# Swing-arm floor lamp for reading

**Who and why**
- For people who read in an armchair or on a sofa and have no table for a lamp.
- The lamp stands beside the seat. The reader pushes the light to where it is needed, and parks it over the stand afterwards.
- Middle-priced. 20,000 a year.

**Use**
- The light moves level, anywhere from directly over the stand to at least 280 mm out.
- The arm swings at least 300 degrees about the stand. The cord must never wind up.
- A push of 2 to 10 N at the extended head moves it, and it stays where it is left.
- The head sags less than 5 mm at full reach.
- Expect 20,000 swings over its life, without damage to the cord.

**Size and mass**
- At most 1.7 m tall, with the shade's lower edge 1.1 to 1.4 m above the floor.
- Shade at most 400 mm across; base at most 280 mm across.
- At most 8 kg. No packed piece is longer than 0.8 m, and the buyer can put the lamp together without wiring.

**Safety**
- Stands on an 8 degree slope with the arm in its worst position.
- Takes 25 N pressed down on the head at full reach without lasting bend.
- Meets the US standard for portable lamps (UL 153), including a 156 N pull on the cord and at least 1.524 m of cord outside the lamp.

**Must fit**
- 120 V supply, polarized two-blade plug (NEMA 1-15P), dry rooms.
- E26 bulbs up to 100 W. A 60 mm bulb stays at least 100 mm from the shade wall.
- Replacement shades that fasten on the US 1/4-27 lamp thread.

**Look**
- Satin silver-coloured metal and a white shade.

**Design reasoning**

## What the head does to the stand

I estimate the head (shade, bulb, socket and their supports) at 0.83 kg. At the 316 mm reach chosen below, head and arm together pull on the pole with about 2.8 Nm. The brief's 25 N adds 25 x 0.316 = 7.9 Nm, so every joint from pole to base must take 10.7 Nm. The other hard case is the 8 degree slope with the arm pointing downhill.

## Design decisions

1. **Two equal links on upright axes.** A single 280 mm arm only puts the light on a circle; it can't park over the stand. An arm that tilts would have to hold 0.83 x 9.81 x 0.28 = 2.3 Nm by springs or stiff friction, and would change the light's height. With upright axes, weight turns nothing. Two links of 158 mm between axes give any reach from 0 to 316 mm.

2. **The links fold over the pole.** The link axes lie 21 mm apart in height and the barrels at the joints are 19.5 mm high, so the head block passes 1.5 mm above the pole swivel. I expect sag to take 0.8 mm of that. The plug in the swivel's top therefore lies flush.

3. **Iron under a thin cover.** Without the casting, the lamp would weigh about 2.2 kg and its centre of mass would lie 0.29 kg·m / 2.2 kg = 130 mm out, beyond the 119 mm radius of the floor pad: it would fall on a level floor. A solid steel disc would do, but needs a pocket machined for nut and cord. A sand casting has the pocket already. It weighs 698 cm³ x 7.2 g/cm³ = 5.0 kg, and a drawn steel cover gives the finish.

4. **A pole in two screwed sections.** One tube would be over 1.1 m long and break the packing limit. Two 562 mm tubes, 24 x 0.9, see 10.7 Nm / 364 mm³ = 29 MPa. So thin a wall has no room for a thread of 1.5 mm pitch, so turned steel inserts and a coupling with M16 threads are pressed in. About 200 mm of spare cord lies in the tubes, which lets the sections lie side by side in the carton, already wired.

5. **A spring sets the pole swivel's friction.** A nut tightened by hand would lose its grip as the faces wear. A coil spring on the swivel's stem, squeezed from 19 to 11 mm, pulls the shoulder onto the pole cap with 9.7 N/mm x 8 mm = 78 N. Wear of 0.1 mm costs 1 N. A snap ring fixes the spring's length, so there is nothing to adjust.

6. **A long hollow stem takes the overhang.** It is 9.96 mm across with a 6.6 mm bore, and turns in an 18 mm long brass bearing. At 10.7 Nm it sees 10.7 Nm / 78 mm³ = 137 MPa. S355 steel has more than twice that.

7. **The elbow has no strong spring yet.** The head's 1.3 Nm presses rim and screw flange apart as a couple over 15.7 mm, or about 80 N. That gives most of the friction; two wave washers add 30 N. Together they hold the extended head against a push of only about 1.5 N, short of the brief's 2 N, so the washers must become stiffer. A hollow shoulder screw is tightened home, and its shoulder leaves 0.05 mm of play.

8. **One unbroken cord, and solid stops.** Sliding contacts would allow endless turning, but put live wear parts in a metal arm. I run the flat cord through everything and limit each joint to 330 degrees with a 2 mm pin in an arc groove. At each corner of the arm the cord bends on 9 mm, about three times its thickness. Wired with the elbow at mid-travel, it twists 165 degrees each way.

9. **A riser between arm and shade.** Its 39.5 mm tube is what the hand pushes. The shade hangs 39 mm above the elbow's upper cap, and its lowest point stays 12 mm higher than the cap when tilted 10 degrees on its mount.

10. **A bought harp carries the shade.** It has the 1/4-27 stud that replacement shades need, and the shade lifts off for packing. The open drum is 356 mm across, which leaves 146 mm between a 60 mm bulb and the wall.

11. **A knot behind the cord bushing.** I don't count on the snap-in bushing alone for the 156 N asked. An overhand knot in the casting's channel bears on its tail.

## How the pieces are made at 20,000 a year

- **Base cover:** steel sheet, blanked, drawn, trimmed, then pierced at the rim. Inside corner radius is three thicknesses.
- **Weight:** sand cast iron with draft and fillets; only the centre hole is drilled. Painted.
- **Pole tubes, riser, links:** stock tube, sawn and faced. The links are S355.
- **Swivels, head block, inserts, riser ring, finial:** turned from bar. At both swivels steel runs on brass. Cord edges are chamfered, rounded or tumbled.
- **Link joints:** silver brazed on a jig before plating, with 0.05 mm gap a side. The worst joint, at the pole swivel, sees about 10.5 Nm / (π x 5² x 3.3 mm³) = 40 MPa in shear.
- **Shade:** die-cut PVC and fabric, rolled and glued; wire rings and spokes, resistance welded; polyester edge tape.
- **Bought:** socket with switch, bulb, cord and plug, harp and saddle, bushings, snap ring, wave washers, spring pins, socket nipple, nut and lock washers.

## Order of assembly

1. Braze each link into its two barrels; weld washer, spokes and upper ring. Plate or paint.
2. Press inserts and coupling into the tubes; lock the threaded nipple in the lowest insert. Drive in the stop pins.
3. Put the cap on the greased stem, then seat, spring, seat and snap ring.
4. Pass the cord through the cover's rim, knot it, and string it through the loose base and pole.
5. Loop it out of the swivel's open top and back in along the lower link, and press in the plug. Put the pivot screw through the upper link's elbow half, slide on the wave washers, and tighten it into the lower half. Loop the cord out of each end of the elbow in turn, and hook it up through the head block. Press in the caps.
6. Fit socket nipple, ring, riser and neck. Draw the neck tight with a pin spanner, add the saddle, and wire the socket.
7. Glue on the felt, close and snap in the bushing, and bolt the lower pole to the base from below.
8. Hold the arm still, screw the upper pole onto its cap and lock it. Test insulation and polarity. Then turn the upper pole, with its arm, 9 times anticlockwise as seen from above, which winds the cord against the buyer's screwing.
9. Glue the shade's wall round its rings and bind both edges. Pack.
10. The buyer screws the two pole sections together and fits harp, bulb, shade and finial.

## Check against the brief

- **Reach:** met, 0 to 316 mm.
- **Swing:** met, 330 degrees between stops. At full reach a 30 degree sector stays out of range.
- **Push of 2 to 10 N: missed.** The extended head moves at about 1.1 N at the pole (0.35 Nm / 0.316 m) and 1.5 N at the elbow (0.23 Nm / 0.158 m). Pushed outward at full reach, the head lifts the base at about 4.7 N, and I prefer to keep well below that. No weight turns the joints, so the head should still stay put. Before release, the joints need more friction, at least 0.63 Nm at the pole (2 N x 0.316 m) and 0.32 Nm at the elbow (2 N x 0.158 m). The model doesn't have this change yet: it still has the spring and wave washers that give the lower friction. Still to be worked out are a stronger spring that fits between the stem and the pole's M16 thread, and a stiffer stack of washers for the elbow. Samples must show that the push stays above 2 N and well under 4.7 N over 20,000 swings.
- **Sag under 5 mm:** to be tested. Estimate 3.7 mm: pole 1.1, links 1.4, play in the two joints 1.2.
- **20,000 swings:** to be tested. The cord has no sleeve in the elbow, and screwing the pole together twists it by about 9 turns (the coupling screws in 14 mm at 1.5 mm pitch). The cord must never wind up, so the factory winds it 9 turns the other way before packing, and the buyer's screwing takes them out. Swing samples put together that way, then repeat the voltage test.
- **Height:** met, 1,537 mm; shade's edge at 1,241 mm, or 1,214 mm at its lowest point when tilted.
- **Shade and base width:** met, 356 mm, and 251 mm over the cord bushing.
- **Mass:** met, about 7.2 kg.
- **Packed length and wiring:** met. The longest piece, upper pole with arm and socket, is 719 mm, and the lamp leaves the factory wired.
- **8 degree slope:** met. The centre of mass lies 79 mm inside the pad's edge and about 270 mm up, so the lamp tips at about 16 degrees.
- **25 N on the head:** met, 137 MPa in the stem and about 180 MPa in the lower link, both S355. The lamp itself tips at about 28 N on the head's axis.
- **UL 153:** to be tested as a whole, including the 156 N cord pull with the knot.
- **Cord outside:** met, 1.7 m.
- **Supply, plug, E26 and 1/4-27:** met by the bought parts.
- **Bulb to shade:** met, 146 mm with the shade level and 123 mm with it tilted by 10 degrees. The wall's temperature with a 100 W bulb is to be tested, for PVC softens early.
- **Look:** met, brushed nickel on base, pole, arm and finial, and a white fabric shade.
- **Cost:** not costed.

design.py (build123d, millimetres) builds the pieces and their assembly, and ends with product, the parts list, where each made piece names the folder of its shop programs. Its other words: bodies: what moves as one, the first standing still; joins: how the copies of a body hold; joints: a tree, each at 0 in the pose drawn; holds_by: the pair that keeps a setting, or hand, or load; stops: copies that meet at the end of a range; cables: drawn only; order: each copy with the way it comes from, and how far; show: about six seconds of the product at work; yearly: how many are made in a year; spec: the ratings, loads, sizes and flows of such a product; tolerances: datums, sizes and fits that matter, by piece. Part 1 of 2:

FILE: design.py
"""Swing-arm floor lamp: weighted base, two-part pole, two links on friction swivels, drum shade on a harp."""
from math import acos, cos, degrees, radians, sin, sqrt, tan

from build123d import *

HEIGHT = 1537
UP = (Align.CENTER, Align.CENTER, Align.MIN)
DOWN = (Align.CENTER, Align.CENTER, Align.MAX)
ABOVE, BELOW, LEFT, RIGHT, FRONT, REAR = [0, 0, 1], [0, 0, -1], [-1, 0, 0], [1, 0, 0], [0, -1, 0], [0, 1, 0]
EDGE, FINE_EDGE, LEAD = 0.3, 0.2, 0.6  # broken edges; lead-in of a thread, for each mm of pitch

# Threads: major diameter and pitch
ARM_M, ARM_P = 10, 1  # M10x1 lamp thread
POLE_M, POLE_P = 16, 1.5  # M16x1.5
PIVOT_M, PIVOT_P = 9, 0.75  # M9x0.75 passes freely through the elbow's bearing
STUD_M, STUD_P = 6.35, 0.94  # 1/4-27 finial thread

# Base
BASE_D, BASE_H, COVER_T, COVER_R, COVER_DRAFT = 246, 24, 0.8, 3.2, 2
BASE_HOLE = 17
WEIGHT_D, WEIGHT_H, WEIGHT_WEB, WEIGHT_R, WEIGHT_DRAFT = 240, BASE_H - COVER_T, 6, 4, 3
POCKET_D, CHANNEL_W = 156, 18  # room for the spanner and the cord
PAD_D, PAD_HOLE, PAD_T = 238, POCKET_D + 4, 2  # a ring, which leaves the base nut within reach
BUSH_HOLE, BUSH_FLATS, BUSH_UP = 10, 9, 9  # cut-out of a 10 x 9 strain relief bushing, at the rear

# Pole
POLE_D, POLE_WALL, TUBE_L = 24, 0.9, 562
POLE_CAP_H, COLLAR_H, FLANGE_H = 4, 3, 1  # rims of the cap, the coupling and the inserts
KNURL_D, SPIGOT_IN, PILOT_D, PILOT_L = 22.28, 15, 21.6, 2  # inserts and coupling are pressed into the tubes
NIPPLE_L, NIPPLE_BORE = 32, 11
SHANK_L, RELIEF_D, RELIEF_W = 14, 13.8, 2.5  # threaded shanks of cap and coupling

# Arm
LINK_SPAN, LINK_RISE, LINK_D = 158, 21, 10
BARREL_D, BARREL_H = 19, 19.5  # folded, the head block clears the pole swivel by 1.5, less 0.8 of sag
CAP_D, CAP_H, CAP_RIM = 15, 2.2, 0.6
LINK_WALL, LINK_HOLE, LINK_DRILL, LINK_SINK = 1, 10.1, 7.5, 0.4  # brazing gap; mouths countersunk for the cord
CORD_BORE, WELL_D, WELL_END = 6.6, 11, 5.5  # the cord is looped out of a well at each corner; its end, from the link's axis
ELBOW_BORE, SWIVEL_MOUTH, MOUTH_DEPTH = 13, 17, 3.2
KNURL_GRIP, CAP_PLUG_L = 0.08, 3  # caps and plug are knurled, and pressed into the wells' mouths
CAP_PLUG_D, SWIVEL_PLUG_D = ELBOW_BORE + KNURL_GRIP, SWIVEL_MOUTH + KNURL_GRIP
LINK_L = LINK_SPAN - (ELBOW_BORE + WELL_D) / 2
END_TAP, END_DRILL = 5, 14  # depths in the head block
BEARING_D, JOURNAL_D = 10, 9.96  # steel in brass, greased

# Pole swivel: a coil spring draws it onto the cap with about 80 N
SPRING_WIRE, SPRING_D, SPRING_COILS, SPRING_FREE, SPRING_FITTED = 1.5, 13.6, 3, 19, 11
SEAT_D, SEAT_H, SEAT_BORE, HOOP_D, HOOP_DEPTH = 14, 2, 10.1, 10.9, 0.8  # a seat's recess hoops the snap ring
SNAP_WIRE, SNAP_GAP, SNAP_GROOVE_D, SNAP_GROOVE_R = 0.8, 2, 9.2, 0.5  # DIN 7993 A10 and its groove
SPRING_DOWN = POLE_CAP_H + SHANK_L + SEAT_H + SPRING_FITTED
SNAP_DOWN = SPRING_DOWN + SEAT_H - HOOP_DEPTH + SNAP_WIRE / 2
STEM_L = SPRING_DOWN + SEAT_H + 1.5

# Elbow: rim and pivot flange carry the head as a couple of about 80 N, which with the wave washers' 30 N gives the friction
ELBOW_WEB, END_PLAY, PLAY_BAND = 4.5, 0.05, 0.02  # the screw is tightened onto its shoulder, which sets the play
PIVOT_HEAD_D, PIVOT_HEAD_H, PIVOT_THREAD, PIVOT_MOUTH_R = 12.8, 1.8, 5.5, 1.2
PIVOT_RELIEF_D, PIVOT_RELIEF_W, NOTCH_W, NOTCH_AT, NOTCH_DEPTH = 8, 1.2, 2, 6, 1  # two notches take a tube key
SHOULDER_L, FLANGE_R = ELBOW_WEB + END_PLAY, (BEARING_D + PIVOT_HEAD_D) / 4
WAVE_D, WAVE_BORE, WAVE_T, WAVE_H, WAVES = 12.6, 10, 0.2, 0.8, 2  # nested; each is 1.18 high when free
RECESS_DEPTH = WAVE_H + (WAVES - 1) * WAVE_T

# Stops
TRAVEL = 330  # of each swivel
PIN_D, PIN_L, PIN_WALL, PIN_LEAD, PIN_SLOT = 2, 10, 0.4, 0.45, 0.24  # ISO 8752
PIN_OUT, PIN_DEPTH, PIN_R = 2, 9, 7.4  # driven in to a depth stop
GROOVE_W, GROOVE_DEPTH = 2.4, 2.5
GROOVE_ARC = TRAVEL - degrees((GROOVE_W - PIN_D) / PIN_R)
ELBOW_GROOVE_AT = 180 + TRAVEL / 2  # middle of the groove: one stop falls where the links lie folded

# Riser
RING_D, RING_H = 20, 2.5
RISER_WALL, RISER_L = 1, 39.5
NECK_D, NECK_H, NECK_RIM = 25, 4, 1
SPIGOT_D, SPIGOT_L = 16.7, 3  # centres the riser
KEY_D, KEY_DEPTH, KEY_R = 3, 2, 8  # two holes in the neck's top, under the saddle, take a pin spanner

# Shade
SHADE_D, SHADE_H, TAPE_W, SHADE_DROP = 356, 275, 10, 5.5
CLOTH_T, LINER_T, SEAM_LAP, SEAM_GAP, GLUE, TAPE_WRAP = 0.5, 0.5, 15, 0.2, 0.08, 135
WIRE_D, SPOKE_D, SPOKES, SPOKE_FROM = 3, 4, 3, 8.5
HUB_D, HUB_HOLE, HUB_T = 30, 10, 2
CLOTH_R = SHADE_D / 2 - 2 * CLOTH_T  # inside radii
LINER_R = CLOTH_R - LINER_T
HOOP_R = LINER_R - GLUE - WIRE_D / 2
SPOKE_L, FLAT_L, FLAT_W, FLAT_T, FLAT_RUN = 167.5, 6, 1.96 * SPOKE_D, 0.4 * SPOKE_D, 1.2 * SPOKE_D  # flattened for the weld
BALL_D = 19
FINIAL_FOOT, FINIAL_BLEND, FINIAL_TAP, FINIAL_DRILL, FINIAL_SINK = 14, 2, 11, 13, 1.2

# Bought harp, 10 in, with its saddle
HARP_SIZE, HARP_D, HARP_W, LEG_X, LEG_L, KNEE, KNEE_R, CROWN_R = 254, 4, 104, 30, 58, 30, 20, 40
SADDLE_T, SADDLE_D, SADDLE_HOLE, SADDLE_W, SADDLE_FLAT = 1.5, 22, 10.4, 10, 16
EAR_D, EAR_UP, EAR_H, NIB_D, NIB_UP = 6, 12, 22, 2.4, 4  # channel ears; a nib on each leg catches in its ear
SLEEVE_D, SLEEVE_L, SLEEVE_LID, SLEEVE_BELL = 7.2, 16, 1, 2
CLIP_L, CLIP_D, STUD_SEAT_D, STUD_SEAT_H, STUD_STEP_D, STUD_STEP_H, STUD_L = 16, 6.4, 19, 2, 9.6, 1.6, 11
TILT = 10  # the stud's clip turns stiffly on the wire, to level the shade

# Other bought parts
SOCKET_NIPPLE_L, SOCKET_NIPPLE_BORE = 60, 7.5
BUSH_HEAD, BUSH_HEAD_T, BUSH_L, BUSH_NECK = 13, 5.6, 14, COVER_T + 0.15
GUARD_D, GUARD_T, GUARD_L, GUARD_BORE = 14, 1.5, 6, 8.5
BASE_LOCK, SOCKET_LOCK = (26, 17, 1.2), (18, 10.5, 0.9)  # outside, bore, thickness
BASE_NUT_FLATS, BASE_NUT_H = 24, 8
SOCKET_D, SOCKET_H, SOCKET_WALL, SOCKET_NECK_D, SOCKET_NECK_H, SOCKET_CAP_H = 32, 62, 0.5, 16, 6, 21
SOCKET_CORE_D, SOCKET_FLATS, SOCKET_FLOOR, CONTACT_H = 29, 20, 38, 1.5
KNOB_UP, KNOB_STEM, KNOB_D, KNOB_FROM, KNOB_L = 29, 5, 11, 26, 14
E26_D, E26_P, E26_L = 26.2, 3.63, 23  # E26 screw
BULB_D, BULB_L, BULB_NECK, BULB_SEAM, BULB_TIP = 60, 108, 29, 62, 6  # A19
CORE_D, BEND_R = 2.8, 9  # flat SPT-1 18/2, and the radius of its bends in arm and socket, over 3 thicknesses
# An overhand knot in the cord backs the bushing's grip: its turns across, inward and up from the bushing's tail
KNOT = [(-1, 4.5, 0.5), (2, 13, 3), (0.5, 17, 4.5), (-2.5, 22, 3), (-4.5, 22.5, -0.5), (-4.5, 19.5, -3), (-2, 15.5, -2.5),
        (4.5, 6.5, -1.5), (3.5, 1.5, 4), (-1.5, 7.5, 6), (-4, 13, 2.5), (1.5, 21.5, 0), (0, 34, -2)]
WEAVE, WEAVE_STEP = 8, 24  # 200 mm of spare cord lie in the pole, so that it comes apart for the carton
PLUG_W, PLUG_T, PLUG_L, PLUG_RELIEF = 23, 14, 20, 15
PLUG_Y = 300  # the 1.7 m of cord outside the base is drawn short

# Heights above the floor
BASE_TOP = PAD_T + BASE_H
WEB_Z = BASE_TOP - COVER_T - WEIGHT_WEB
BASE_NUT_Z = WEB_Z - BASE_LOCK[2] - BASE_NUT_H
NIPPLE_Z = BASE_NUT_Z - POLE_P
LOWER_TUBE_Z = BASE_TOP + FLANGE_H
UPPER_TUBE_Z = LOWER_TUBE_Z + TUBE_L + COLLAR_H + FLANGE_H
POLE_TOP = UPPER_TUBE_Z + TUBE_L + FLANGE_H
SWIVEL_Z = POLE_TOP + POLE_CAP_H
LOWER_Z = SWIVEL_Z + BARREL_H / 2
ELBOW_Z = LOWER_Z + LINK_RISE / 2
UPPER_Z = LOWER_Z + LINK_RISE
BLOCK_TOP = UPPER_Z + BARREL_H / 2
NECK_Z = BLOCK_TOP + RING_H + RISER_L
SADDLE_Z = NECK_Z + NECK_H
SOCKET_Z = SADDLE_Z + SADDLE_T + SOCKET_LOCK[2]
SHADE_Z = SADDLE_Z - SHADE_DROP
SHADE_TOP = SHADE_Z + SHADE_H
HOOP_Z = SHADE_TOP - CLOTH_T - WIRE_D / 2
SPOKE_Z = HOOP_Z - WIRE_D / 2 - FLAT_T / 2
HUB_Z = SPOKE_Z - SPOKE_D / 2 - HUB_T
FINIAL_H = HEIGHT - HUB_Z - HUB_T
FOOT_Z = SADDLE_Z + EAR_UP
CROWN_Z = SADDLE_Z + HARP_SIZE - HARP_D / 2
HARP_H = CROWN_Z - FOOT_Z
SLANT_L = (HARP_W / 2 - LEG_X - 2 * KNEE_R * (1 - cos(radians(KNEE)))) / sin(radians(KNEE))
SIDE_L = HARP_H - LEG_L - 2 * KNEE_R * sin(radians(KNEE)) - SLANT_L * cos(radians(KNEE)) - CROWN_R
BUSH_Y = BASE_D / 2 - BUSH_UP * tan(radians(COVER_DRAFT))


def rim(part, d, end):
    """The lowest (end 0) or highest (end -1) circular edge of diameter d."""
    return part.edges().filter_by(GeomType.CIRCLE).filter_by(lambda e: abs(2 * e.radius - d) < 0.01).group_by(Axis.Z)[end]


def tube(d, bore, length):
    with BuildPart() as p:
        Cylinder(d / 2, length, align=UP)
        Hole(bore / 2)
    return p.part


def drilled(plane, d, depth, thread=0, thread_depth=0):
    """The room of a blind hole that runs against the plane's normal, with its drill point and thread."""
    point = d / 2 / tan(radians(59))
    with BuildPart() as p:
        Cylinder(d / 2, depth, align=DOWN)
        with Locations((0, 0, -depth)):
            Cone(0, d / 2, point, align=DOWN)
        if thread:
            Cylinder(thread / 2, thread_depth, align=DOWN)
    return plane.location * p.part


def link_hole(z):
    return drilled(Plane((BARREL_D / 2, 0, z), z_dir=(1, 0, 0)), LINK_HOLE, LINK_DRILL)


def stop_groove(z, middle):
    with BuildPart() as p:
        with BuildSketch(Plane.XY.offset(z)):
            with BuildLine(mode=Mode.PRIVATE) as path:
                CenterArc((0, 0), PIN_R, middle - GROOVE_ARC / 2, GROOVE_ARC)
            SlotArc(path.wire(), GROOVE_W)
        extrude(amount=GROOVE_DEPTH, dir=(0, 0, -1))
    return p.part


def bush_cutout():
    with BuildSketch() as s:
        Circle(BUSH_HOLE / 2)
        Rectangle(BUSH_HOLE, BUSH_FLATS, mode=Mode.INTERSECT)
    return s.sketch


def cover_form(inset):
    """The cover's outside (inset 0) or inside (inset COVER_T), as a solid."""
    r, h = BASE_D / 2 - inset, BASE_H - inset
    with BuildPart() as p:
        Cone(r, r - h * tan(radians(COVER_DRAFT)), h, align=UP)
        fillet(p.edges().group_by(Axis.Z)[-1], COVER_R - inset)
    return p.part


def make_base_cover():
    with BuildPart() as p:
        add(cover_form(0))
        add(cover_form(COVER_T), mode=Mode.SUBTRACT)
        Hole(BASE_HOLE / 2)
        with BuildSketch(Plane.XZ.shift_origin((0, 0, BUSH_UP))):
            add(bush_cutout())
        extrude(amount=-BASE_D, mode=Mode.SUBTRACT)
    return p.part


def weight_casting():
    depth = WEIGHT_H - WEIGHT_WEB
    with BuildPart() as p:
        Cone(WEIGHT_D / 2 - WEIGHT_H * tan(radians(WEIGHT_DRAFT)), WEIGHT_D / 2, WEIGHT_H, align=UP)
        fillet(p.edges().group_by(Axis.Z)[-1], WEIGHT_R)
        with BuildSketch():
            Circle(POCKET_D / 2)
            Rectangle(CHANNEL_W, WEIGHT_D / 2 + CHANNEL_W, align=(Align.CENTER, Align.MIN))
            fillet(vertices().group_by(Axis.Y)[0], 2 * WEIGHT_R)
        with BuildPart(mode=Mode.SUBTRACT) as pocket:
            extrude(p.pending_faces[0], amount=depth, taper=WEIGHT_DRAFT)
            fillet(pocket.edges().group_by(Axis.Z)[-1], WEIGHT_R - 1)
    return p.part


def make_weight():
    with BuildPart() as p:
        add(weight_casting())
        Hole(BASE_HOLE / 2)
    return p.part


def make_floor_pad():
    return tube(PAD_D, PAD_HOLE, PAD_T)


def make_pole_tube():
    return tube(POLE_D, POLE_D - 2 * POLE_WALL, TUBE_L)


def pole_fitting(rim_h):
    """A rim that seats on a tube's end, over a knurled spigot with a tapered pilot."""
    with BuildPart() as p:
        Cylinder(POLE_D / 2, rim_h, align=UP)
        Cylinder(KNURL_D / 2, SPIGOT_IN - PILOT_L, align=DOWN)
        with Locations((0, 0, -SPIGOT_IN)):
            Cone(PILOT_D / 2, KNURL_D / 2, PILOT_L, align=UP)
    return p.part


def pole_shank():
    with BuildPart() as p:
        Cylinder(RELIEF_D / 2, RELIEF_W, align=UP)
        with Locations((0, 0, RELIEF_W)):
            Cylinder(POLE_M / 2, SHANK_L - RELIEF_W, align=UP)
        chamfer(rim(p, POLE_M, -1), LEAD * POLE_P)
    return p.part


def make_pole_insert():
    with BuildPart() as p:
        add(pole_fitting(FLANGE_H))
        Hole(POLE_M / 2)
        chamfer(rim(p, POLE_M, -1), EDGE)
    return p.part


def make_pole_coupling():
    with BuildPart() as p:
        add([pole_fitting(COLLAR_H), Pos(Z=COLLAR_H) * pole_shank()])
        Hole(NIPPLE_BORE / 2)
        chamfer(rim(p, NIPPLE_BORE, 0) + rim(p, NIPPLE_BORE, -1), LINK_SINK)
    return p.part


def make_pole_nipple():
    with BuildPart() as p:
        add(tube(POLE_M, NIPPLE_BORE, NIPPLE_L))
        chamfer(rim(p, POLE_M, 0) + rim(p, POLE_M, -1), LEAD * POLE_P)
        chamfer(rim(p, NIPPLE_BORE, 0) + rim(p, NIPPLE_BORE, -1), LINK_SINK)
    return p.part


def make_pole_cap():
    with BuildPart() as p:
        Cylinder(POLE_D / 2, POLE_CAP_H, align=UP)
        add(Rot(180, 0, 0) * pole_shank())
        Hole(BEARING_D / 2)
        chamfer(rim(p, POLE_D, -1) + rim(p, POLE_D, 0) + rim(p, BEARING_D, -1), EDGE)
        add(stop_groove(POLE_CAP_H, 0), mode=Mode.SUBTRACT)
    return p.part


def barrel(mouth=0, depth=MOUTH_DEPTH):
    """With the seat of a cap in its upper end, if mouth gives that a diameter."""
    with BuildPart() as p:
        Cylinder(BARREL_D / 2, BARREL_H, align=UP)
        chamfer(p.edges().filter_by(GeomType.CIRCLE), FINE_EDGE)
        if mouth:
            with Locations((0, 0, BARREL_H)):
                Hole(mouth / 2, depth)
            chamfer(rim(p, mouth, -1), EDGE)
    return p.part


def make_pole_swivel():
    with BuildPart() as p:
        add(barrel(SWIVEL_MOUTH))
        Cylinder(JOURNAL_D / 2, STEM_L, align=DOWN)
        Hole(CORD_BORE / 2)
        chamfer(rim(p, JOURNAL_D, 0) + rim(p, CORD_BORE, 0), LINK_SINK)
        with Locations((0, 0, -SNAP_DOWN)):
            Torus(SNAP_GROOVE_D / 2 + SNAP_GROOVE_R, SNAP_GROOVE_R, mode=Mode.SUBTRACT)
        with Locations((-PIN_R, 0, 0)):
            Hole(PIN_D / 2)  # drilled through from under the plug, clear of the stem
        add([drilled(Plane.XY.offset(BARREL_H), WELL_D, BARREL_H / 2 + WELL_END), link_hole(BARREL_H / 2)], mode=Mode.SUBTRACT)
    return p.part


def make_swivel_plug():
    """Lies flush in the pole swivel's top, for the head block swings over it."""
    with BuildPart() as p:
        Cylinder(SWIVEL_PLUG_D / 2, MOUTH_DEPTH, align=DOWN)
        chamfer(p.edges().filter_by(GeomType.CIRCLE), EDGE)
    return p.part


def make_swivel_spring():
    return tube(SPRING_D, SPRING_D - 2 * SPRING_WIRE, SPRING_FITTED)


def make_spring_seat():
    """One is the thrust washer under the pole cap, and one rests on the snap ring."""
    with BuildPart() as p:
        add(tube(SEAT_D, SEAT_BORE, SEAT_H))
        Cylinder(HOOP_D / 2, HOOP_DEPTH, align=UP, mode=Mode.SUBTRACT)
    return p.part


def make_link():
    bore = LINK_D - 2 * LINK_WALL
    with BuildPart() as p:
        add(tube(LINK_D, bore, LINK_L))
        chamfer(rim(p, bore, 0) + rim(p, bore, -1), LINK_SINK)
    return p.part


def make_elbow_upper():
    """The pivot screw turns in its web, and the wave washers lie in the recess under it."""
    with BuildPart() as p:
        add(barrel(ELBOW_BORE, BARREL_H - ELBOW_WEB))
        Hole(BEARING_D / 2)
        Cylinder(ELBOW_BORE / 2, RECESS_DEPTH, align=UP, mode=Mode.SUBTRACT)
        chamfer(rim(p, BEARING_D, -1), FINE_EDGE)
        add([link_hole(LINK_RISE / 2), Rot(180, 0, 0) * stop_groove(0, ELBOW_GROOVE_AT)], mode=Mode.SUBTRACT)
    return p.part


def make_elbow_lower():
    """Drawn upside down."""
    with BuildPart() as p:
        add(barrel(ELBOW_BORE))
        Hole(PIVOT_M / 2)
        with Locations((0, 0, LINK_RISE / 2 - WELL_END)):
            Cylinder(WELL_D / 2, BARREL_H, align=UP, mode=Mode.SUBTRACT)
        add([link_hole(LINK_RISE / 2), drilled(Plane((-PIN_R, 0, 0), z_dir=BELOW), PIN_D, PIN_DEPTH)], mode=Mode.SUBTRACT)
    return p.part


def make_pivot_screw():
    """A hollow shoulder screw; its shoulder's face lies at z = 0."""
    with BuildPart() as p:
        Cylinder(JOURNAL_D / 2, SHOULDER_L, align=UP)
        Cylinder(PIVOT_RELIEF_D / 2, PIVOT_RELIEF_W, align=DOWN)
        with Locations((0, 0, SHOULDER_L)):
            Cylinder(PIVOT_HEAD_D / 2, PIVOT_HEAD_H, align=UP)
        with Locations((0, 0, -PIVOT_THREAD)):
            Cylinder(PIVOT_M / 2, PIVOT_THREAD - PIVOT_RELIEF_W, align=UP)
        Hole(CORD_BORE / 2)
        chamfer(rim(p, PIVOT_M, 0), LEAD * PIVOT_P)
        chamfer(rim(p, CORD_BORE, 0), LINK_SINK)
        fillet(rim(p, CORD_BORE, -1), PIVOT_MOUTH_R)
        with BuildSketch(Plane.XY.offset(SHOULDER_L + PIVOT_HEAD_H)), PolarLocations(NOTCH_AT + NOTCH_W, 2):
            SlotCenterToCenter(2 * NOTCH_W, NOTCH_W)
        extrude(amount=-NOTCH_DEPTH, mode=Mode.SUBTRACT)
    return p.part


def make_elbow_cap():
    with BuildPart() as p:
        with BuildSketch(Plane.XZ):
            with BuildLine():
                Polyline((0, CAP_H), (0, 0), (CAP_D / 2, 0), (CAP_D / 2, CAP_RIM))
                TangentArc((0, CAP_H), (CAP_D / 2, CAP_RIM), tangent=(1, 0))
            make_face()
        revolve(axis=Axis.Z)
        Cylinder(CAP_PLUG_D / 2, CAP_PLUG_L, align=DOWN)
        chamfer(rim(p, CAP_PLUG_D, 0), EDGE)
    return p.part

def make_head_block():
    """The cord is hooked up through its thread before the nipple goes in."""
    with BuildPart() as p:
        add(barrel())
        add(drilled(Plane.XY.offset(BARREL_H), ARM_M - ARM_P, END_DRILL, ARM_M, END_TAP), mode=Mode.SUBTRACT)
        add(link_hole(BARREL_H / 2), mode=Mode.SUBTRACT)
    return p.part


def make_riser_ring():
    with BuildPart() as p:
        Cylinder(RING_D / 2, RING_H, align=UP)
        Cylinder(SPIGOT_D / 2, RING_H + SPIGOT_L, align=UP)
        Hole(ARM_M / 2)
        chamfer(rim(p, RING_D, 0) + rim(p, RING_D, -1) + rim(p, SPIGOT_D, -1), EDGE)
    return p.part

def make_riser():
    return tube(BARREL_D, BARREL_D - 2 * RISER_WALL, RISER_L)


def make_neck():
    with BuildPart() as p:
        Cylinder(SPIGOT_D / 2, SPIGOT_L, align=DOWN)
        Cone(BARREL_D / 2, NECK_D / 2, NECK_H - NECK_RIM, align=UP)
        with Locations((0, 0, NECK_H)):
            Cylinder(NECK_D / 2, NECK_RIM, align=DOWN)
        Hole(ARM_M / 2)
        chamfer(rim(p, NECK_D, -1) + rim(p, SPIGOT_D, 0), EDGE)
        with PolarLocations(KEY_R, 2):
            add(drilled(Plane.XY.offset(NECK_H), KEY_D, KEY_DEPTH), mode=Mode.SUBTRACT)
    return p.part


def make_finial():
    with BuildPart() as p:
        with Locations((0, 0, FINIAL_H - BALL_D / 2)):
            Sphere(BALL_D / 2)
        Cylinder(FINIAL_FOOT / 2, FINIAL_H - BALL_D / 2, align=UP)
        fillet(rim(p, FINIAL_FOOT, -1), FINIAL_BLEND)
        chamfer(rim(p, FINIAL_FOOT, 0), EDGE)
        add(drilled(Plane.YX, round(STUD_M - STUD_P, 1), FINIAL_DRILL, STUD_M, FINIAL_TAP), mode=Mode.SUBTRACT)
        chamfer(rim(p, STUD_M, 0), FINIAL_SINK)
    return p.part


def make_shade_ring():
    # Its ends are butt welded; drawn as a closed ring
    with BuildPart() as p:
        Torus(HOOP_R, WIRE_D / 2)
    return p.part


def make_spoke():
    with BuildPart() as p:
        Cylinder(SPOKE_D / 2, SPOKE_L - FLAT_L - FLAT_RUN, align=UP)
        with BuildSketch(Plane.XY.offset(SPOKE_L - FLAT_L - FLAT_RUN)):
            Circle(SPOKE_D / 2)
        with BuildSketch(Plane.XY.offset(SPOKE_L - FLAT_L), Plane.XY.offset(SPOKE_L)):
            SlotOverall(FLAT_W, FLAT_T, rotation=90)
        loft(ruled=True)
    return p.part


def make_shade_washer():
    return tube(HUB_D, HUB_HOLE, HUB_T)


def shade_layer(r, t):
    """A rolled layer of the wall, with its butt joint toward +y."""
    with BuildPart() as p:
        add(tube(2 * (r + t), 2 * r, SHADE_H - 2 * CLOTH_T))
        Box(SEAM_GAP, SHADE_D, SHADE_H, align=(Align.CENTER, Align.MIN, Align.MIN), mode=Mode.SUBTRACT)
    return p.part


def make_shade_liner():
    return shade_layer(LINER_R, LINER_T)


def make_shade_cloth():
    return shade_layer(CLOTH_R, CLOTH_T)


def make_edge_tape():
    """Glued to the outside of the wall, then rolled over its edge and round the ring."""
    out = SHADE_D / 2
    with BuildPart() as p:
        with BuildSketch(Plane.XZ) as s:
            Polygon((HOOP_R, 0), (HOOP_R, -CLOTH_T), (out - CLOTH_T, -CLOTH_T), (out - CLOTH_T, -TAPE_W), (out, -TAPE_W), (out, 0), align=None)
            fillet(s.vertices().group_by(Axis.Y)[-1].sort_by(Axis.X)[-1], CLOTH_T)
            with BuildLine():
                CenterArc((HOOP_R, -CLOTH_T - WIRE_D / 2), (WIRE_D + CLOTH_T) / 2, 90, TAPE_WRAP)
            trace(line_width=CLOTH_T)
        revolve(axis=Axis.Z)
    return p.part


# Bought parts


def make_saddle():
    """Each ear is a channel, open toward the socket, on a shelf that the leg stands on."""
    shelf, out = EAR_UP - SADDLE_T, LEG_X + EAR_D / 2
    with BuildPart() as p:
        with BuildSketch(Plane.XZ):
            with BuildLine():
                under = [(0, 0), (SADDLE_FLAT, 0), (LEG_X - EAR_D / 2, shelf), (out, shelf)]
                Polyline(*under, (out, EAR_UP), (LEG_X - EAR_D / 2 - SADDLE_T / 2, EAR_UP), (SADDLE_FLAT - SADDLE_T / 2, SADDLE_T), (0, SADDLE_T), close=True)
            make_face()
        extrude(amount=SADDLE_W / 2, both=True)
        fillet(p.edges().filter_by(Axis.Z).group_by(Axis.X)[-1], EAR_D / 2)
        with BuildSketch(Plane.XY.offset(EAR_UP)), Locations((LEG_X, 0)):
            Circle(EAR_D / 2)
            Circle(HARP_D / 2, mode=Mode.SUBTRACT)
            Rectangle(EAR_D, HARP_D, align=(Align.MAX, Align.CENTER), mode=Mode.SUBTRACT)
        extrude(amount=EAR_H)
        with Locations((LEG_X, 0, EAR_UP + NIB_UP)):
            Cylinder(NIB_D / 2, EAR_D, rotation=(0, 90, 0), align=UP, mode=Mode.SUBTRACT)
        mirror(about=Plane.YZ)
        Cylinder(SADDLE_D / 2, SADDLE_T, align=UP)
        Hole(SADDLE_HOLE / 2)
    return p.part


def make_harp():
    """Drawn as fitted. Free, each leg stands 10 further out, so it springs into its ear."""
    with BuildPart() as p:
        with BuildLine(mode=Mode.PRIVATE) as path:
            at, way = Vector(LEG_X, 0), Vector(0, 1)
            for length, angle, radius in ((LEG_L, -KNEE, KNEE_R), (SLANT_L, KNEE, KNEE_R), (SIDE_L, 90, CROWN_R)):
                line = Line(at, at + way * length)
                arc = JernArc(line @ 1, way, radius, angle)
                at, way = arc @ 1, arc % 1
            Line(at, (0, HARP_H))
        with BuildSketch(), Locations((LEG_X, 0)):
            Circle(HARP_D / 2)
        sweep(path=Plane.XZ * path.wire())
        with Locations((LEG_X + HARP_D / 4, 0, NIB_UP)):
            Cone(NIB_D / 2, NIB_D / 2 - EDGE, (EAR_D - HARP_D / 2) / 2 - EDGE, rotation=(0, 90, 0), align=UP)
        mirror(about=Plane.YZ)
    return p.part


def make_harp_sleeve():
    """Its bell mouth finds the ear, and it wedges over ear and leg; the taper is left out"""
    r, wall = EAR_D / 2, (SLEEVE_D - EAR_D) / 2
    with BuildPart() as p:
        with BuildSketch(Plane.XZ):
            Polygon((HARP_D / 2, SLEEVE_LID), (HARP_D / 2, 0), (r, 0), (r, SLEEVE_BELL - SLEEVE_L), (r + wall, -SLEEVE_L),
                    (r + 2 * wall, -SLEEVE_L), (r + wall, SLEEVE_BELL - SLEEVE_L), (r + wall, 0), (r, SLEEVE_LID), align=None)
        revolve(axis=Axis.Z)
    return p.part


def make_harp_stud():
    """The swivel top: a clip crimped round the wire, the shade's seat and the 1/4-27 stud."""
    drop = HUB_Z - CROWN_Z
    with BuildPart() as p:
        with BuildSketch(Plane.YZ), Locations((0, -drop)):
            Circle(CLIP_D / 2)
            Rectangle(CLIP_D, drop, align=(Align.CENTER, Align.MIN))
            Circle(HARP_D / 2, mode=Mode.SUBTRACT)
        extrude(amount=CLIP_L / 2, both=True)
        Cylinder(STUD_SEAT_D / 2, STUD_SEAT_H, align=DOWN)
        Cylinder(STUD_STEP_D / 2, STUD_STEP_H, align=UP)
        Cylinder(STUD_M / 2, STUD_L, align=UP)
        chamfer(rim(p, STUD_M, -1), LEAD)
    return p.part


def make_wave_washer():
    rise = (WAVE_H - WAVE_T) / 2
    with BuildPart() as p:
        edges = [Edge.make_spline([(d / 2 * cos(radians(a)), d / 2 * sin(radians(a)), rise + rise * cos(radians(3 * a))) for a in range(0, 360, 10)], periodic=True)
                 for d in (WAVE_BORE, WAVE_D)]
        extrude(Face.make_surface_from_curves(*edges), amount=WAVE_T, dir=(0, 0, 1))
    return p.part


def make_snap_ring():
    with BuildPart() as p:
        Torus((SNAP_GROOVE_D + SNAP_WIRE) / 2, SNAP_WIRE / 2, major_angle=360 - degrees(2 * SNAP_GAP / BEARING_D))
    return p.part


def make_socket_nipple():
    with BuildPart() as p:
        add(tube(ARM_M, SOCKET_NIPPLE_BORE, SOCKET_NIPPLE_L))
        chamfer(rim(p, ARM_M, 0) + rim(p, ARM_M, -1), 0.5)
    return p.part


def make_tooth_washer(d, bore, t):
    with BuildPart() as p:
        with BuildSketch():
            Circle(d / 2)
            Circle(bore / 2, mode=Mode.SUBTRACT)
            with PolarLocations(bore / 2, 8):
                Rectangle((d - bore) / 2, bore / 6, mode=Mode.SUBTRACT)
        extrude(amount=t)
    return p.part


def make_base_nut():
    corner = BASE_NUT_FLATS / sqrt(3)
    with BuildPart() as p:
        add(tube(2 * corner + 0.2, POLE_M, BASE_NUT_H))
        chamfer(rim(p, 2 * corner + 0.2, 0) + rim(p, 2 * corner + 0.2, -1), corner - BASE_NUT_FLATS / 2)
        with BuildSketch():
            RegularPolygon(corner, 6)
        extrude(amount=BASE_NUT_H, mode=Mode.INTERSECT)
    return p.part


def make_stop_pin():
    """Its slot lies in the line of the load."""
    with BuildPart() as p:
        Cylinder(PIN_D / 2, PIN_L, align=UP)
        chamfer(p.edges().filter_by(GeomType.CIRCLE), PIN_LEAD, PIN_WALL / 2)
        Hole(PIN_D / 2 - PIN_WALL)
        Box(PIN_SLOT, PIN_D, PIN_L, align=(Align.CENTER, Align.MAX, Align.MIN), mode=Mode.SUBTRACT)
    return p.part


def make_cord_bushing():
    tail = BUSH_L - BUSH_HEAD_T
    with BuildPart() as p:
        Cylinder(BUSH_HOLE / 2 - 0.1, BUSH_NECK, align=DOWN)
        with Locations((0, 0, -tail)):
            Cone(BUSH_HOLE / 2 - 0.9, BUSH_HOLE / 2 + 0.5, tail - BUSH_NECK, align=UP)  # snaps behind the rim
        Box(2 * BUSH_HOLE, BUSH_FLATS - 0.2, 2 * BUSH_L, mode=Mode.INTERSECT)
        with BuildSketch():
            Circle(BUSH_HEAD / 2)
            Rectangle(BUSH_HEAD, BUSH_FLATS + 2.4, mode=Mode.INTERSECT)
        extrude(amount=BUSH_HEAD_T)
        fillet(p.faces().sort_by(Axis.Z)[-1].edges(), 0.8)
        with BuildSketch():
            SlotOverall(2 * CORE_D, CORE_D)  # the ridges that kink and grip the cord are left out
        extrude(amount=BUSH_L, both=True, mode=Mode.SUBTRACT)
        Box(2 * BUSH_HOLE, 0.3, tail, align=DOWN, mode=Mode.SUBTRACT)  # split between the hinged halves
        Box(BUSH_HEAD, 0.3, BUSH_HEAD_T, align=(Align.MAX, Align.CENTER, Align.MIN), mode=Mode.SUBTRACT)
    return p.part


def make_nipple_bush():
    """Keeps the cord off the nipple's edge, where it turns up into the pole."""
    with BuildPart() as p:
        Cylinder(GUARD_D / 2, GUARD_T, align=DOWN)
        Cylinder(NIPPLE_BORE / 2, GUARD_L, align=UP)
        Hole(GUARD_BORE / 2)
        fillet(rim(p, GUARD_BORE, 0), GUARD_T)
    return p.part


def make_plug_body():
    # The ribs of the relief are left out
    with BuildPart() as p:
        with BuildSketch(Plane.XY, Plane.XY.offset(5)):
            RectangleRounded(PLUG_W, PLUG_T, 0.3 * PLUG_T)
        with BuildSketch(Plane.XY.offset(PLUG_L)):
            RectangleRounded(2 * CORE_D + 7, CORE_D + 5, 3)
        with BuildSketch(Plane.XY.offset(PLUG_L + PLUG_RELIEF)):
            RectangleRounded(2 * CORE_D + 2, CORE_D + 2, 2)
        loft(ruled=True)
    return p.part


def make_plug_blades():
    """NEMA 1-15P, polarized: the wider blade is neutral."""
    pitch, thick, live, neutral, long = 12.7, 1.52, 6.35, 7.94, 16.7
    with BuildPart() as p:
        for side, wide in ((1, live), (-1, neutral)):
            with Locations((side * pitch / 2, 0)):
                Box(thick, wide, long, align=DOWN)
    return p.part


def make_socket_cap():
    r, bowl = SOCKET_D / 2, SOCKET_CAP_H - 2 * SOCKET_NECK_H
    with BuildPart() as p:
        with Locations((0, 0, SOCKET_NECK_H - SOCKET_WALL)):
            Cylinder(r + SOCKET_WALL, SOCKET_CAP_H - SOCKET_NECK_H + SOCKET_WALL, align=UP)
        fillet(p.edges().group_by(Axis.Z)[0], bowl - 1)
        offset(amount=-SOCKET_WALL, openings=p.faces().sort_by(Axis.Z)[-1])
        Cylinder(SOCKET_NECK_D / 2, SOCKET_NECK_H, align=UP)
        with Locations(Plane.XZ.shift_origin((0, 0, SOCKET_NECK_H / 2))):
            Cylinder(2, SOCKET_NECK_D / 2 + 2, align=UP)  # head of the set screw that locks it on the nipple
        Hole(ARM_M / 2)
    return p.part


def socket_sleeve(d, bore, start, end):
    with BuildPart() as p:
        add(Pos(Z=start) * tube(d, bore, end - start))
        with Locations(Plane.XZ.shift_origin((0, 0, KNOB_UP))):
            Cylinder(KNOB_STEM / 2 + 0.5, SOCKET_D, align=UP, mode=Mode.SUBTRACT)
    return p.part


def make_socket_body():
    """Phenolic body with the rotary switch inside and a flat for each terminal screw."""
    with BuildPart() as p:
        with BuildSketch(Plane.XY.offset(SOCKET_CAP_H)):
            Circle(SOCKET_CORE_D / 2)
            Rectangle(SOCKET_FLATS, SOCKET_D, mode=Mode.INTERSECT)
        extrude(amount=SOCKET_FLOOR - SOCKET_CAP_H)
        with Locations((0, 0, SOCKET_FLOOR)):
            Cylinder(SOCKET_CORE_D / 2, 2, align=DOWN)
        with Locations(Plane.XZ.shift_origin((0, 0, KNOB_UP))):
            Cylinder(KNOB_STEM / 2 + 0.05, SOCKET_D, align=UP, mode=Mode.SUBTRACT)
    return p.part


def make_socket_contacts():
    """E26 screw shell, centre contact and the two terminal screws."""
    with BuildPart() as p:
        with Locations((0, 0, SOCKET_FLOOR)):
            add(tube(E26_D + 1, E26_D, E26_L - CONTACT_H))
            Cylinder(3.5, CONTACT_H, align=UP)
        with Locations((0, 0, KNOB_UP)), PolarLocations(SOCKET_FLATS / 2, 2):
            Cylinder(3.5, 2.5, rotation=(0, 90, 0), align=UP)
    return p.part


def make_socket_knob():
    with BuildPart() as p:
        Cylinder(KNOB_STEM / 2, KNOB_FROM, align=UP)
        with BuildSketch(Plane.XY.offset(KNOB_FROM)):
            Circle(KNOB_D / 2)
            with PolarLocations(KNOB_D / 2, 12):
                Circle(0.6, mode=Mode.SUBTRACT)
        extrude(amount=KNOB_L)
    return p.part


def make_bulb_cap():
    with BuildPart() as p:
        Cone(BULB_TIP / 2, E26_D / 2, BULB_TIP, align=UP)
        with Locations((0, 0, E26_L)):
            Cylinder(E26_D / 2, E26_L - BULB_TIP, align=DOWN)
    return p.part


def make_bulb_housing():
    below = BULB_L - BULB_D / 2 - BULB_SEAM
    seam_r = sqrt((BULB_D / 2) ** 2 - below ** 2)
    with BuildPart() as p:
        with BuildSketch(Plane.XZ):
            with BuildLine():
                side = Spline((BULB_NECK / 2, E26_L + 2), (seam_r, BULB_SEAM), tangents=((0.1, 1), (below / seam_r, 1)))
                Polyline(side @ 0, (BULB_NECK / 2, E26_L), (0, E26_L), (0, BULB_SEAM), side @ 1)
            make_face()
        revolve(axis=Axis.Z)
    return p.part


def make_bulb_globe():
    with BuildPart() as p:
        with Locations((0, 0, BULB_L - BULB_D / 2)):
            Sphere(BULB_D / 2)
            Sphere(BULB_D / 2 - 1.2, mode=Mode.SUBTRACT)
        split(bisect_by=Plane.XY.offset(BULB_SEAM))
    return p.part


def pole_run(s):
    """From the plug through the bushing, round the knot that bears on its tail, and up the pole in waves; s lies across the flat cord."""
    relief, bush_z, tail, low = PLUG_Y - PLUG_L - PLUG_RELIEF, PAD_T + BUSH_UP, BUSH_Y + BUSH_HEAD_T - BUSH_L, NIPPLE_Z - GUARD_T - CORE_D
    run = [["frame", [s, y, z], FRONT] for y, z in (
        (relief, PLUG_T / 2), ((relief + BUSH_Y) / 2, CORE_D / 2), (BUSH_Y + BUSH_HEAD_T, bush_z), (tail, bush_z))]
    knot = [Vector(s + x, tail - y, bush_z + z) for x, y, z in [(0, 0, 0), *KNOT]] + [Vector(s, BEND_R, low)]
    run += [["frame", list(at), list((after - before).normalized())] for before, at, after in zip(knot, knot[1:], knot[2:])]
    run += [["frame", [s, BEND_R, low], FRONT], ["frame", [s, 0, low + BEND_R], ABOVE]]
    for foot in (LOWER_TUBE_Z, UPPER_TUBE_Z):
        waves = range(1, int((TUBE_L - STEM_L) / WEAVE_STEP))
        run += [["frame", [s, 0 if k in (waves[0], waves[-1]) else WEAVE * (-1) ** k, foot + k * WEAVE_STEP], ABOVE] for k in waves]
    return run


def cord_bend(body, x, s, z, start, turn):
    """A quarter circle about (x, z), from the angle start; turn 1 runs from +x toward +z, and -1 the other way."""
    angles = [radians(start + turn * a) for a in (0, 30, 60, 90)]
    return [[body, [x + BEND_R * cos(a), s, z + BEND_R * sin(a)], [-turn * sin(a), 0, turn * cos(a)]] for a in angles]


def arm_run(s):
    """From the swivel's stem into the riser. The cord bends the flat way at each corner, clear of the bores' mouths."""
    return [["lower arm", [0, s, SWIVEL_Z - STEM_L], ABOVE],
            *cord_bend("lower arm", -BEND_R, s, LOWER_Z - BEND_R, 0, 1),
            *cord_bend("lower arm", BEND_R - LINK_SPAN, s, LOWER_Z + BEND_R, 270, -1),
            *cord_bend("upper arm", BEND_R - LINK_SPAN, s, UPPER_Z - BEND_R, 180, -1),
            *cord_bend("upper arm", -BEND_R, s, UPPER_Z + BEND_R, 270, 1)]


def socket_run(side):
    """The cord makes a quarter twist in the nipple, and its cores part in the socket's cap, each in an S to its terminal screw."""
    near, far, top = side * CORE_D / 2, side * (SOCKET_FLATS + CORE_D) / 2, SOCKET_Z + SOCKET_CAP_H
    slant = acos(1 - SOCKET_FLATS / 4 / BEND_R)
    rise = BEND_R * sin(slant)
    return [["upper arm", [near / sqrt(2), near / sqrt(2), (BLOCK_TOP + SOCKET_Z) / 2], ABOVE],
            ["upper arm", [near, 0, top - 2 * rise], ABOVE],
            ["upper arm", [(near + far) / 2, 0, top - rise], [side * sin(slant), 0, cos(slant)]],
            *[["upper arm", [far, 0, z], ABOVE] for z in (top, SOCKET_Z + KNOB_UP - 3)]]


def cables():
    """One unbroken two-core cord: the smooth core is live and goes to the switch, the ribbed one to the screw shell."""
    return [{"d": CORE_D, "finish": "light grey plastic", "through": [*pole_run(side * CORE_D / 2), *arm_run(side * CORE_D / 2), *socket_run(side)]}
            for side in (1, -1)]


if __name__ == "__main__":
    FLIP, ALONG_X, ABOUT = Rot(180, 0, 0), Rot(0, 90, 0), Rot(0, 0, 180)
    swivel, elbow, socket = Pos(Z=SWIVEL_Z) * ABOUT, Pos(-LINK_SPAN, 0, ELBOW_Z), Pos(Z=SOCKET_Z)
    bulb, plug = Pos(Z=SOCKET_Z + SOCKET_FLOOR + CONTACT_H), Pos(0, PLUG_Y, PLUG_T / 2) * Rot(90, 0, 0)
    pole_tube, insert, link, cap, tape = make_pole_tube(), make_pole_insert(), make_link(), make_elbow_cap(), make_edge_tape()
    seat, wave, pin = make_spring_seat(), make_wave_washer(), Pos(-PIN_R, 0, -PIN_OUT) * make_stop_pin()
    sleeve, ring, spoke = make_harp_sleeve(), make_shade_ring(), make_spoke()
    assembly = Compound(children=[
        Pos() * make_floor_pad(),  # Floor pad
        Pos(Z=PAD_T) * make_weight(),  # Weight
        Pos(Z=PAD_T) * make_base_cover(),  # Base cover
        Pos(Z=WEB_Z) * FLIP * make_tooth_washer(*BASE_LOCK),  # Base lock washer
        Pos(Z=BASE_NUT_Z) * make_base_nut(),  # Base nut
        Pos(0, BUSH_Y, PAD_T + BUSH_UP) * Rot(COVER_DRAFT - 90, 0, 0) * make_cord_bushing(),  # Cord bushing
        plug * make_plug_body(),  # Plug body
        plug * make_plug_blades(),  # Plug blades
        Pos(Z=NIPPLE_Z) * make_pole_nipple(),  # Pole nipple

        Pos(Z=NIPPLE_Z) * make_nipple_bush(),  # Nipple bush
        *[Pos(Z=z) * pole_tube for z in (LOWER_TUBE_Z, UPPER_TUBE_Z)],  # Pole tube
        *[place * insert for place in (Pos(Z=LOWER_TUBE_Z) * FLIP, Pos(Z=UPPER_TUBE_Z) * FLIP, Pos(Z=UPPER_TUBE_Z + TUBE_L))],  # Pole insert
        Pos(Z=LOWER_TUBE_Z + TUBE_L) * make_pole_coupling(),  # Pole coupling
        Pos(Z=POLE_TOP) * make_pole_cap(),  # Pole cap
        swivel * make_pole_swivel(),  # Pole swivel
        swivel * Pos(Z=BARREL_H) * make_swivel_plug(),  # Swivel plug

        *[swivel * Pos(Z=z - SPRING_DOWN) * seat for z in (SPRING_FITTED, -SEAT_H)],  # Spring seat
        swivel * Pos(Z=-SPRING_DOWN) * make_swivel_spring(),  # Swivel spring
        swivel * Pos(Z=-SNAP_DOWN) * make_snap_ring(),  # Snap ring
        *[place * pin for place in (swivel, elbow * FLIP)],  # Stop pin
        *[Pos(ELBOW_BORE / 2 - LINK_SPAN, 0, z) * ALONG_X * link for z in (LOWER_Z, UPPER_Z)],  # Link
        elbow * FLIP * make_elbow_lower(),  # Elbow lower
        elbow * make_elbow_upper(),  # Elbow upper
        *[elbow * Pos(Z=k * WAVE_T) * wave for k in range(WAVES)],  # Wave washer
        elbow * make_pivot_screw(),  # Pivot screw
        *[elbow * way * Pos(Z=BARREL_H) * cap for way in (FLIP, Rot())],  # Elbow cap
        Pos(Z=BLOCK_TOP - BARREL_H) * ABOUT * make_head_block(),  # Head block
        Pos(Z=BLOCK_TOP - END_TAP + ARM_P / 2) * make_socket_nipple(),  # Socket nipple
        Pos(Z=BLOCK_TOP) * make_riser_ring(),  # Riser ring
        Pos(Z=BLOCK_TOP + RING_H) * make_riser(),  # Riser
        Pos(Z=NECK_Z) * make_neck(),  # Neck
        Pos(Z=SADDLE_Z) * make_saddle(),  # Saddle
        Pos(Z=SADDLE_Z + SADDLE_T) * make_tooth_washer(*SOCKET_LOCK),  # Socket lock washer
        socket * make_socket_cap(),  # Socket cap
        socket * socket_sleeve(SOCKET_D, SOCKET_D - 2 * SOCKET_WALL, SOCKET_CAP_H - 5, SOCKET_H - 1.5),  # Socket shell
        socket * socket_sleeve(SOCKET_D - 2 * SOCKET_WALL, SOCKET_CORE_D, SOCKET_CAP_H - 6, SOCKET_H),  # Socket liner
        socket * make_socket_body(),  # Socket body
        socket * make_socket_contacts(),  # Socket contacts
        socket * Pos(Z=KNOB_UP) * Rot(90, 0, 0) * make_socket_knob(),  # Socket knob
        bulb * make_bulb_cap(),  # Bulb cap
        bulb * make_bulb_housing(),  # Bulb housing
        bulb * make_bulb_globe(),  # Bulb globe
        Pos(Z=FOOT_Z) * make_harp(),  # Harp
        *[Pos(side * LEG_X, 0, FOOT_Z + EAR_H) * sleeve for side in (1, -1)],  # Harp sleeve
        Pos(Z=HUB_Z) * make_harp_stud(),  # Harp stud
        Pos(Z=HUB_Z) * make_shade_washer(),  # Shade washer
        *[Pos(Z=SPOKE_Z) * place * ALONG_X * spoke for place in PolarLocations(SPOKE_FROM, SPOKES, start_angle=-90).locations],  # Spoke
        *[Pos(Z=z) * ring for z in (HOOP_Z, SHADE_Z + CLOTH_T + WIRE_D / 2)],  # Shade ring
        Pos(Z=SHADE_Z + CLOTH_T) * Rot(0, 0, degrees(SEAM_LAP / CLOTH_R)) * make_shade_liner(),  # Shade liner
        Pos(Z=SHADE_Z + CLOTH_T) * make_shade_cloth(),  # Shade cloth
        *[place * tape for place in (Pos(Z=SHADE_TOP), Pos(Z=SHADE_Z) * Rot(0, 180, 0))],  # Edge tape
        Pos(Z=HUB_Z + HUB_T) * make_finial(),  # Finial
    ])


def made(folder, material, finish="brushed nickel", **more):
    return {"folder": folder, "material": material, "finish": finish, **more}


def bought(name, material, finish, grams, **more):
    return {"bought": name, "material": material, "finish": finish, "grams": grams, **more}


def thread(male, d, pitch, start, end):
    return {"male": male, "d": d, "pitch": pitch, "from": [0, 0, start], "to": [0, 0, end]}


def put(names, way=None, travel=0):
    return {"put": names.split(", "), **({"from": way, "travel": travel} if way else {})}


BRASS, STEEL, SHEET, FREE_CUTTING = "brass C360", "mild steel S235", "steel DC01", "free-cutting steel 11SMnPb30"
STRONG = "structural steel S355"  # cold-drawn tube and wire of that strength
SOCKET = "lamp socket E26 with turn-knob switch in the live side, lined metal shell, M10x1 cap, 250 V 250 W"
BULB = "LED bulb A19 with E26 cap, 120 V, 9 W, 800 lm"
PLUG = "NEMA mains plug 1-15P, polarized, 3.7 m cord SPT-1 18/2, 7 A"
HARP = "detachable lamp harp 10 in, with lock sleeves and 1/4-27 swivel top, nickel-plated steel"
SOCKET_PARTS = "Socket cap-1, Socket shell-1, Socket liner-1, Socket body-1, Socket contacts-1"
BULB_PARTS = "Bulb cap-1, Bulb housing-1, Bulb globe-1"
HARP_PARTS = "Harp-1, Harp sleeve-1, Harp sleeve-2"
# Silver brazed by torch before plating, on two upright pegs that set the span and the links' depth; the fillets are not drawn
BRAZED = [("Link-1", "Pole swivel-1"), ("Link-1", "Elbow lower-1"), ("Link-2", "Elbow upper-1"), ("Link-2", "Head block-1")]
PRESSED = [("Pole insert-1", "Pole tube-1"), ("Pole coupling-1", "Pole tube-1"), ("Pole insert-2", "Pole tube-2"), ("Pole insert-3", "Pole tube-2"),
           ("Nipple bush-1", "Pole nipple-1"), ("Stop pin-1", "Pole swivel-1"), ("Stop pin-2", "Elbow lower-1"),
           ("Swivel plug-1", "Pole swivel-1"), ("Elbow cap-1", "Elbow lower-1"), ("Elbow cap-2", "Elbow upper-1")]
LOCKED = [("Pole nipple-1", "Pole insert-1"), ("Pole coupling-1", "Pole insert-2"), ("Pole cap-1", "Pole insert-3"),
          ("Pivot screw-1", "Elbow lower-1"), ("Socket nipple-1", "Head block-1"), ("Socket cap-1", "Socket nipple-1")]

product = {
    "name": "Swing-arm floor lamp",
    "yearly": 20000,
    "pieces": {
        "Floor pad": made("floor_pad", "felt", "dark grey felt"),
        "Weight": made("weight", "cast iron", "black paint"),
        "Base cover": made("base_cover", SHEET),
        "Pole tube": made("pole_tube", STEEL),
        "Pole insert": made("pole_insert", FREE_CUTTING, threads=[thread(False, POLE_M, POLE_P, -SPIGOT_IN, FLANGE_H)]),
        "Pole coupling": made("pole_coupling", FREE_CUTTING, threads=[thread(True, POLE_M, POLE_P, COLLAR_H + SHANK_L, COLLAR_H + RELIEF_W)]),
        "Pole nipple": made("pole_nipple", STEEL, "zinc steel", threads=[thread(True, POLE_M, POLE_P, 0, NIPPLE_L)]),
        "Pole cap": made("pole_cap", BRASS, threads=[thread(True, POLE_M, POLE_P, -SHANK_L, -RELIEF_W)]),
        "Pole swivel": made("pole_swivel", STRONG),  # unleaded rolled bar, for its stem carries the whole arm
        "Swivel plug": made("swivel_plug", BRASS),
        "Swivel spring": made("swivel_spring", "spring steel", "steel"),
        "Spring seat": made("spring_seat", FREE_CUTTING, "zinc steel"),
        "Link": made("link", STRONG),
        "Elbow upper": made("elbow_upper", BRASS),
        "Elbow lower": made("elbow_lower", FREE_CUTTING, threads=[thread(False, PIVOT_M, PIVOT_P, 0, LINK_RISE / 2 - WELL_END)]),
        "Pivot screw": made("pivot_screw", FREE_CUTTING, "blackened steel", threads=[thread(True, PIVOT_M, PIVOT_P, -PIVOT_THREAD, -PIVOT_RELIEF_W)]),
        "Elbow cap": made("elbow_cap", BRASS),
        "Head block": made("head_block", BRASS, threads=[thread(False, ARM_M, ARM_P, BARREL_H, BARREL_H - END_TAP)]),
        "Riser ring": made("riser_ring", BRASS, threads=[thread(False, ARM_M, ARM_P, 0, RING_H + SPIGOT_L)]),
        "Riser": made("riser", STEEL),
        "Neck": made("neck", BRASS, threads=[thread(False, ARM_M, ARM_P, -SPIGOT_L, NECK_H)]),
        "Finial": made("finial", BRASS, threads=[thread(False, STUD_M, STUD_P, 0, FINIAL_TAP)]),
        "Shade washer": made("shade_washer", SHEET, "white paint"),
        "Spoke": made("spoke", STRONG, "white paint"),
        "Shade ring": made("shade_ring", STEEL, "white paint"),
        "Shade liner": made("shade_liner", "PVC", "white plastic"),
        "Shade cloth": made("shade_cloth", "fabric", "white fabric"),
        "Edge tape": made("edge_tape", "PET", "white fabric", set=True),  # woven polyester ribbon, rolled over by hand; its ends lap
        "Socket nipple": bought("threaded lamp tube M10x1 x 60, zinc plated steel", "zinc steel", "zinc steel", 11.6, threads=[thread(True, ARM_M, ARM_P, 0, SOCKET_NIPPLE_L)]),
        "Saddle": bought("saddle for a detachable lamp harp, hole 10.4, nickel-plated steel", "steel", "nickel", 16),
        "Harp": bought(HARP, "steel", "nickel", 54),
        "Harp sleeve": bought(HARP, "steel", "nickel", 2),
        "Harp stud": bought(HARP, "steel", "nickel", 12, threads=[thread(True, STUD_M, STUD_P, STUD_L, STUD_STEP_H)]),
        "Base nut": bought("thin hexagon nut with fine pitch M16x1.5, ISO 8675", "zinc steel", "zinc steel", 18, threads=[thread(False, POLE_M, POLE_P, 0, BASE_NUT_H)]),
        "Base lock washer": bought("toothed lock washer M16, DIN 6797 J, 17 x 26 x 1.2", "zinc steel", "zinc steel", 2.3),
        "Socket lock washer": bought("toothed lock washer M10, DIN 6797 J, 10.5 x 18 x 0.9", "zinc steel", "zinc steel", 1),
        "Wave washer": bought("wave spring washer for bearing 624, 12.6 x 10 x 0.2, 15 N", "spring steel", "bright steel", 0.072, flexible=True),
        "Snap ring": bought("round wire snap ring DIN 7993 A10, on a shaft 10, wire 0.8", "spring steel", "steel, oiled", 0.12, flexible=True),
        "Stop pin": bought("slotted spring pin ISO 8752 2 x 10, heavy duty, 2.82 kN", "spring steel", "oiled spring steel", 0.146, flexible=True),
        "Nipple bush": bought("push-in cord bush for lamp tube, bore 11, nylon", "pa6", "black plastic", 0.4),
        "Cord bushing": bought("strain relief bushing, hole 10 x 9, flat cord 5.6 x 2.8, for 0.8 mm sheet", "pa6", "black plastic", 1.04),
        "Plug body": bought(PLUG, "pvc", "light grey plastic", 8),
        "Plug blades": bought(PLUG, "brass", "brass", 3.5),
        "Socket cap": bought(SOCKET, "brass", "nickel", 10, threads=[thread(False, ARM_M, ARM_P, 0, SOCKET_NECK_H)]),
        "Socket shell": bought(SOCKET, "aluminium", "nickel", 6),
        "Socket liner": bought(SOCKET, "card", "brown card", 3),
        "Socket body": bought(SOCKET, "bakelite", "black plastic", 16),
        "Socket contacts": bought(SOCKET, "brass", "brass", 7, threads=[thread(False, E26_D, E26_P, SOCKET_FLOOR + E26_L - CONTACT_H, SOCKET_FLOOR)]),
        "Socket knob": bought(SOCKET, "bakelite", "black plastic", 2),
        "Bulb cap": bought(BULB, "brass, nickel-plated", "nickel", 6, threads=[thread(True, E26_D, E26_P, BULB_TIP, E26_L)]),
        "Bulb housing": bought(BULB, "pbt over aluminium", "white plastic", 20.3),
        "Bulb globe": bought(BULB, "pc", "opal white", 11.7),
    },
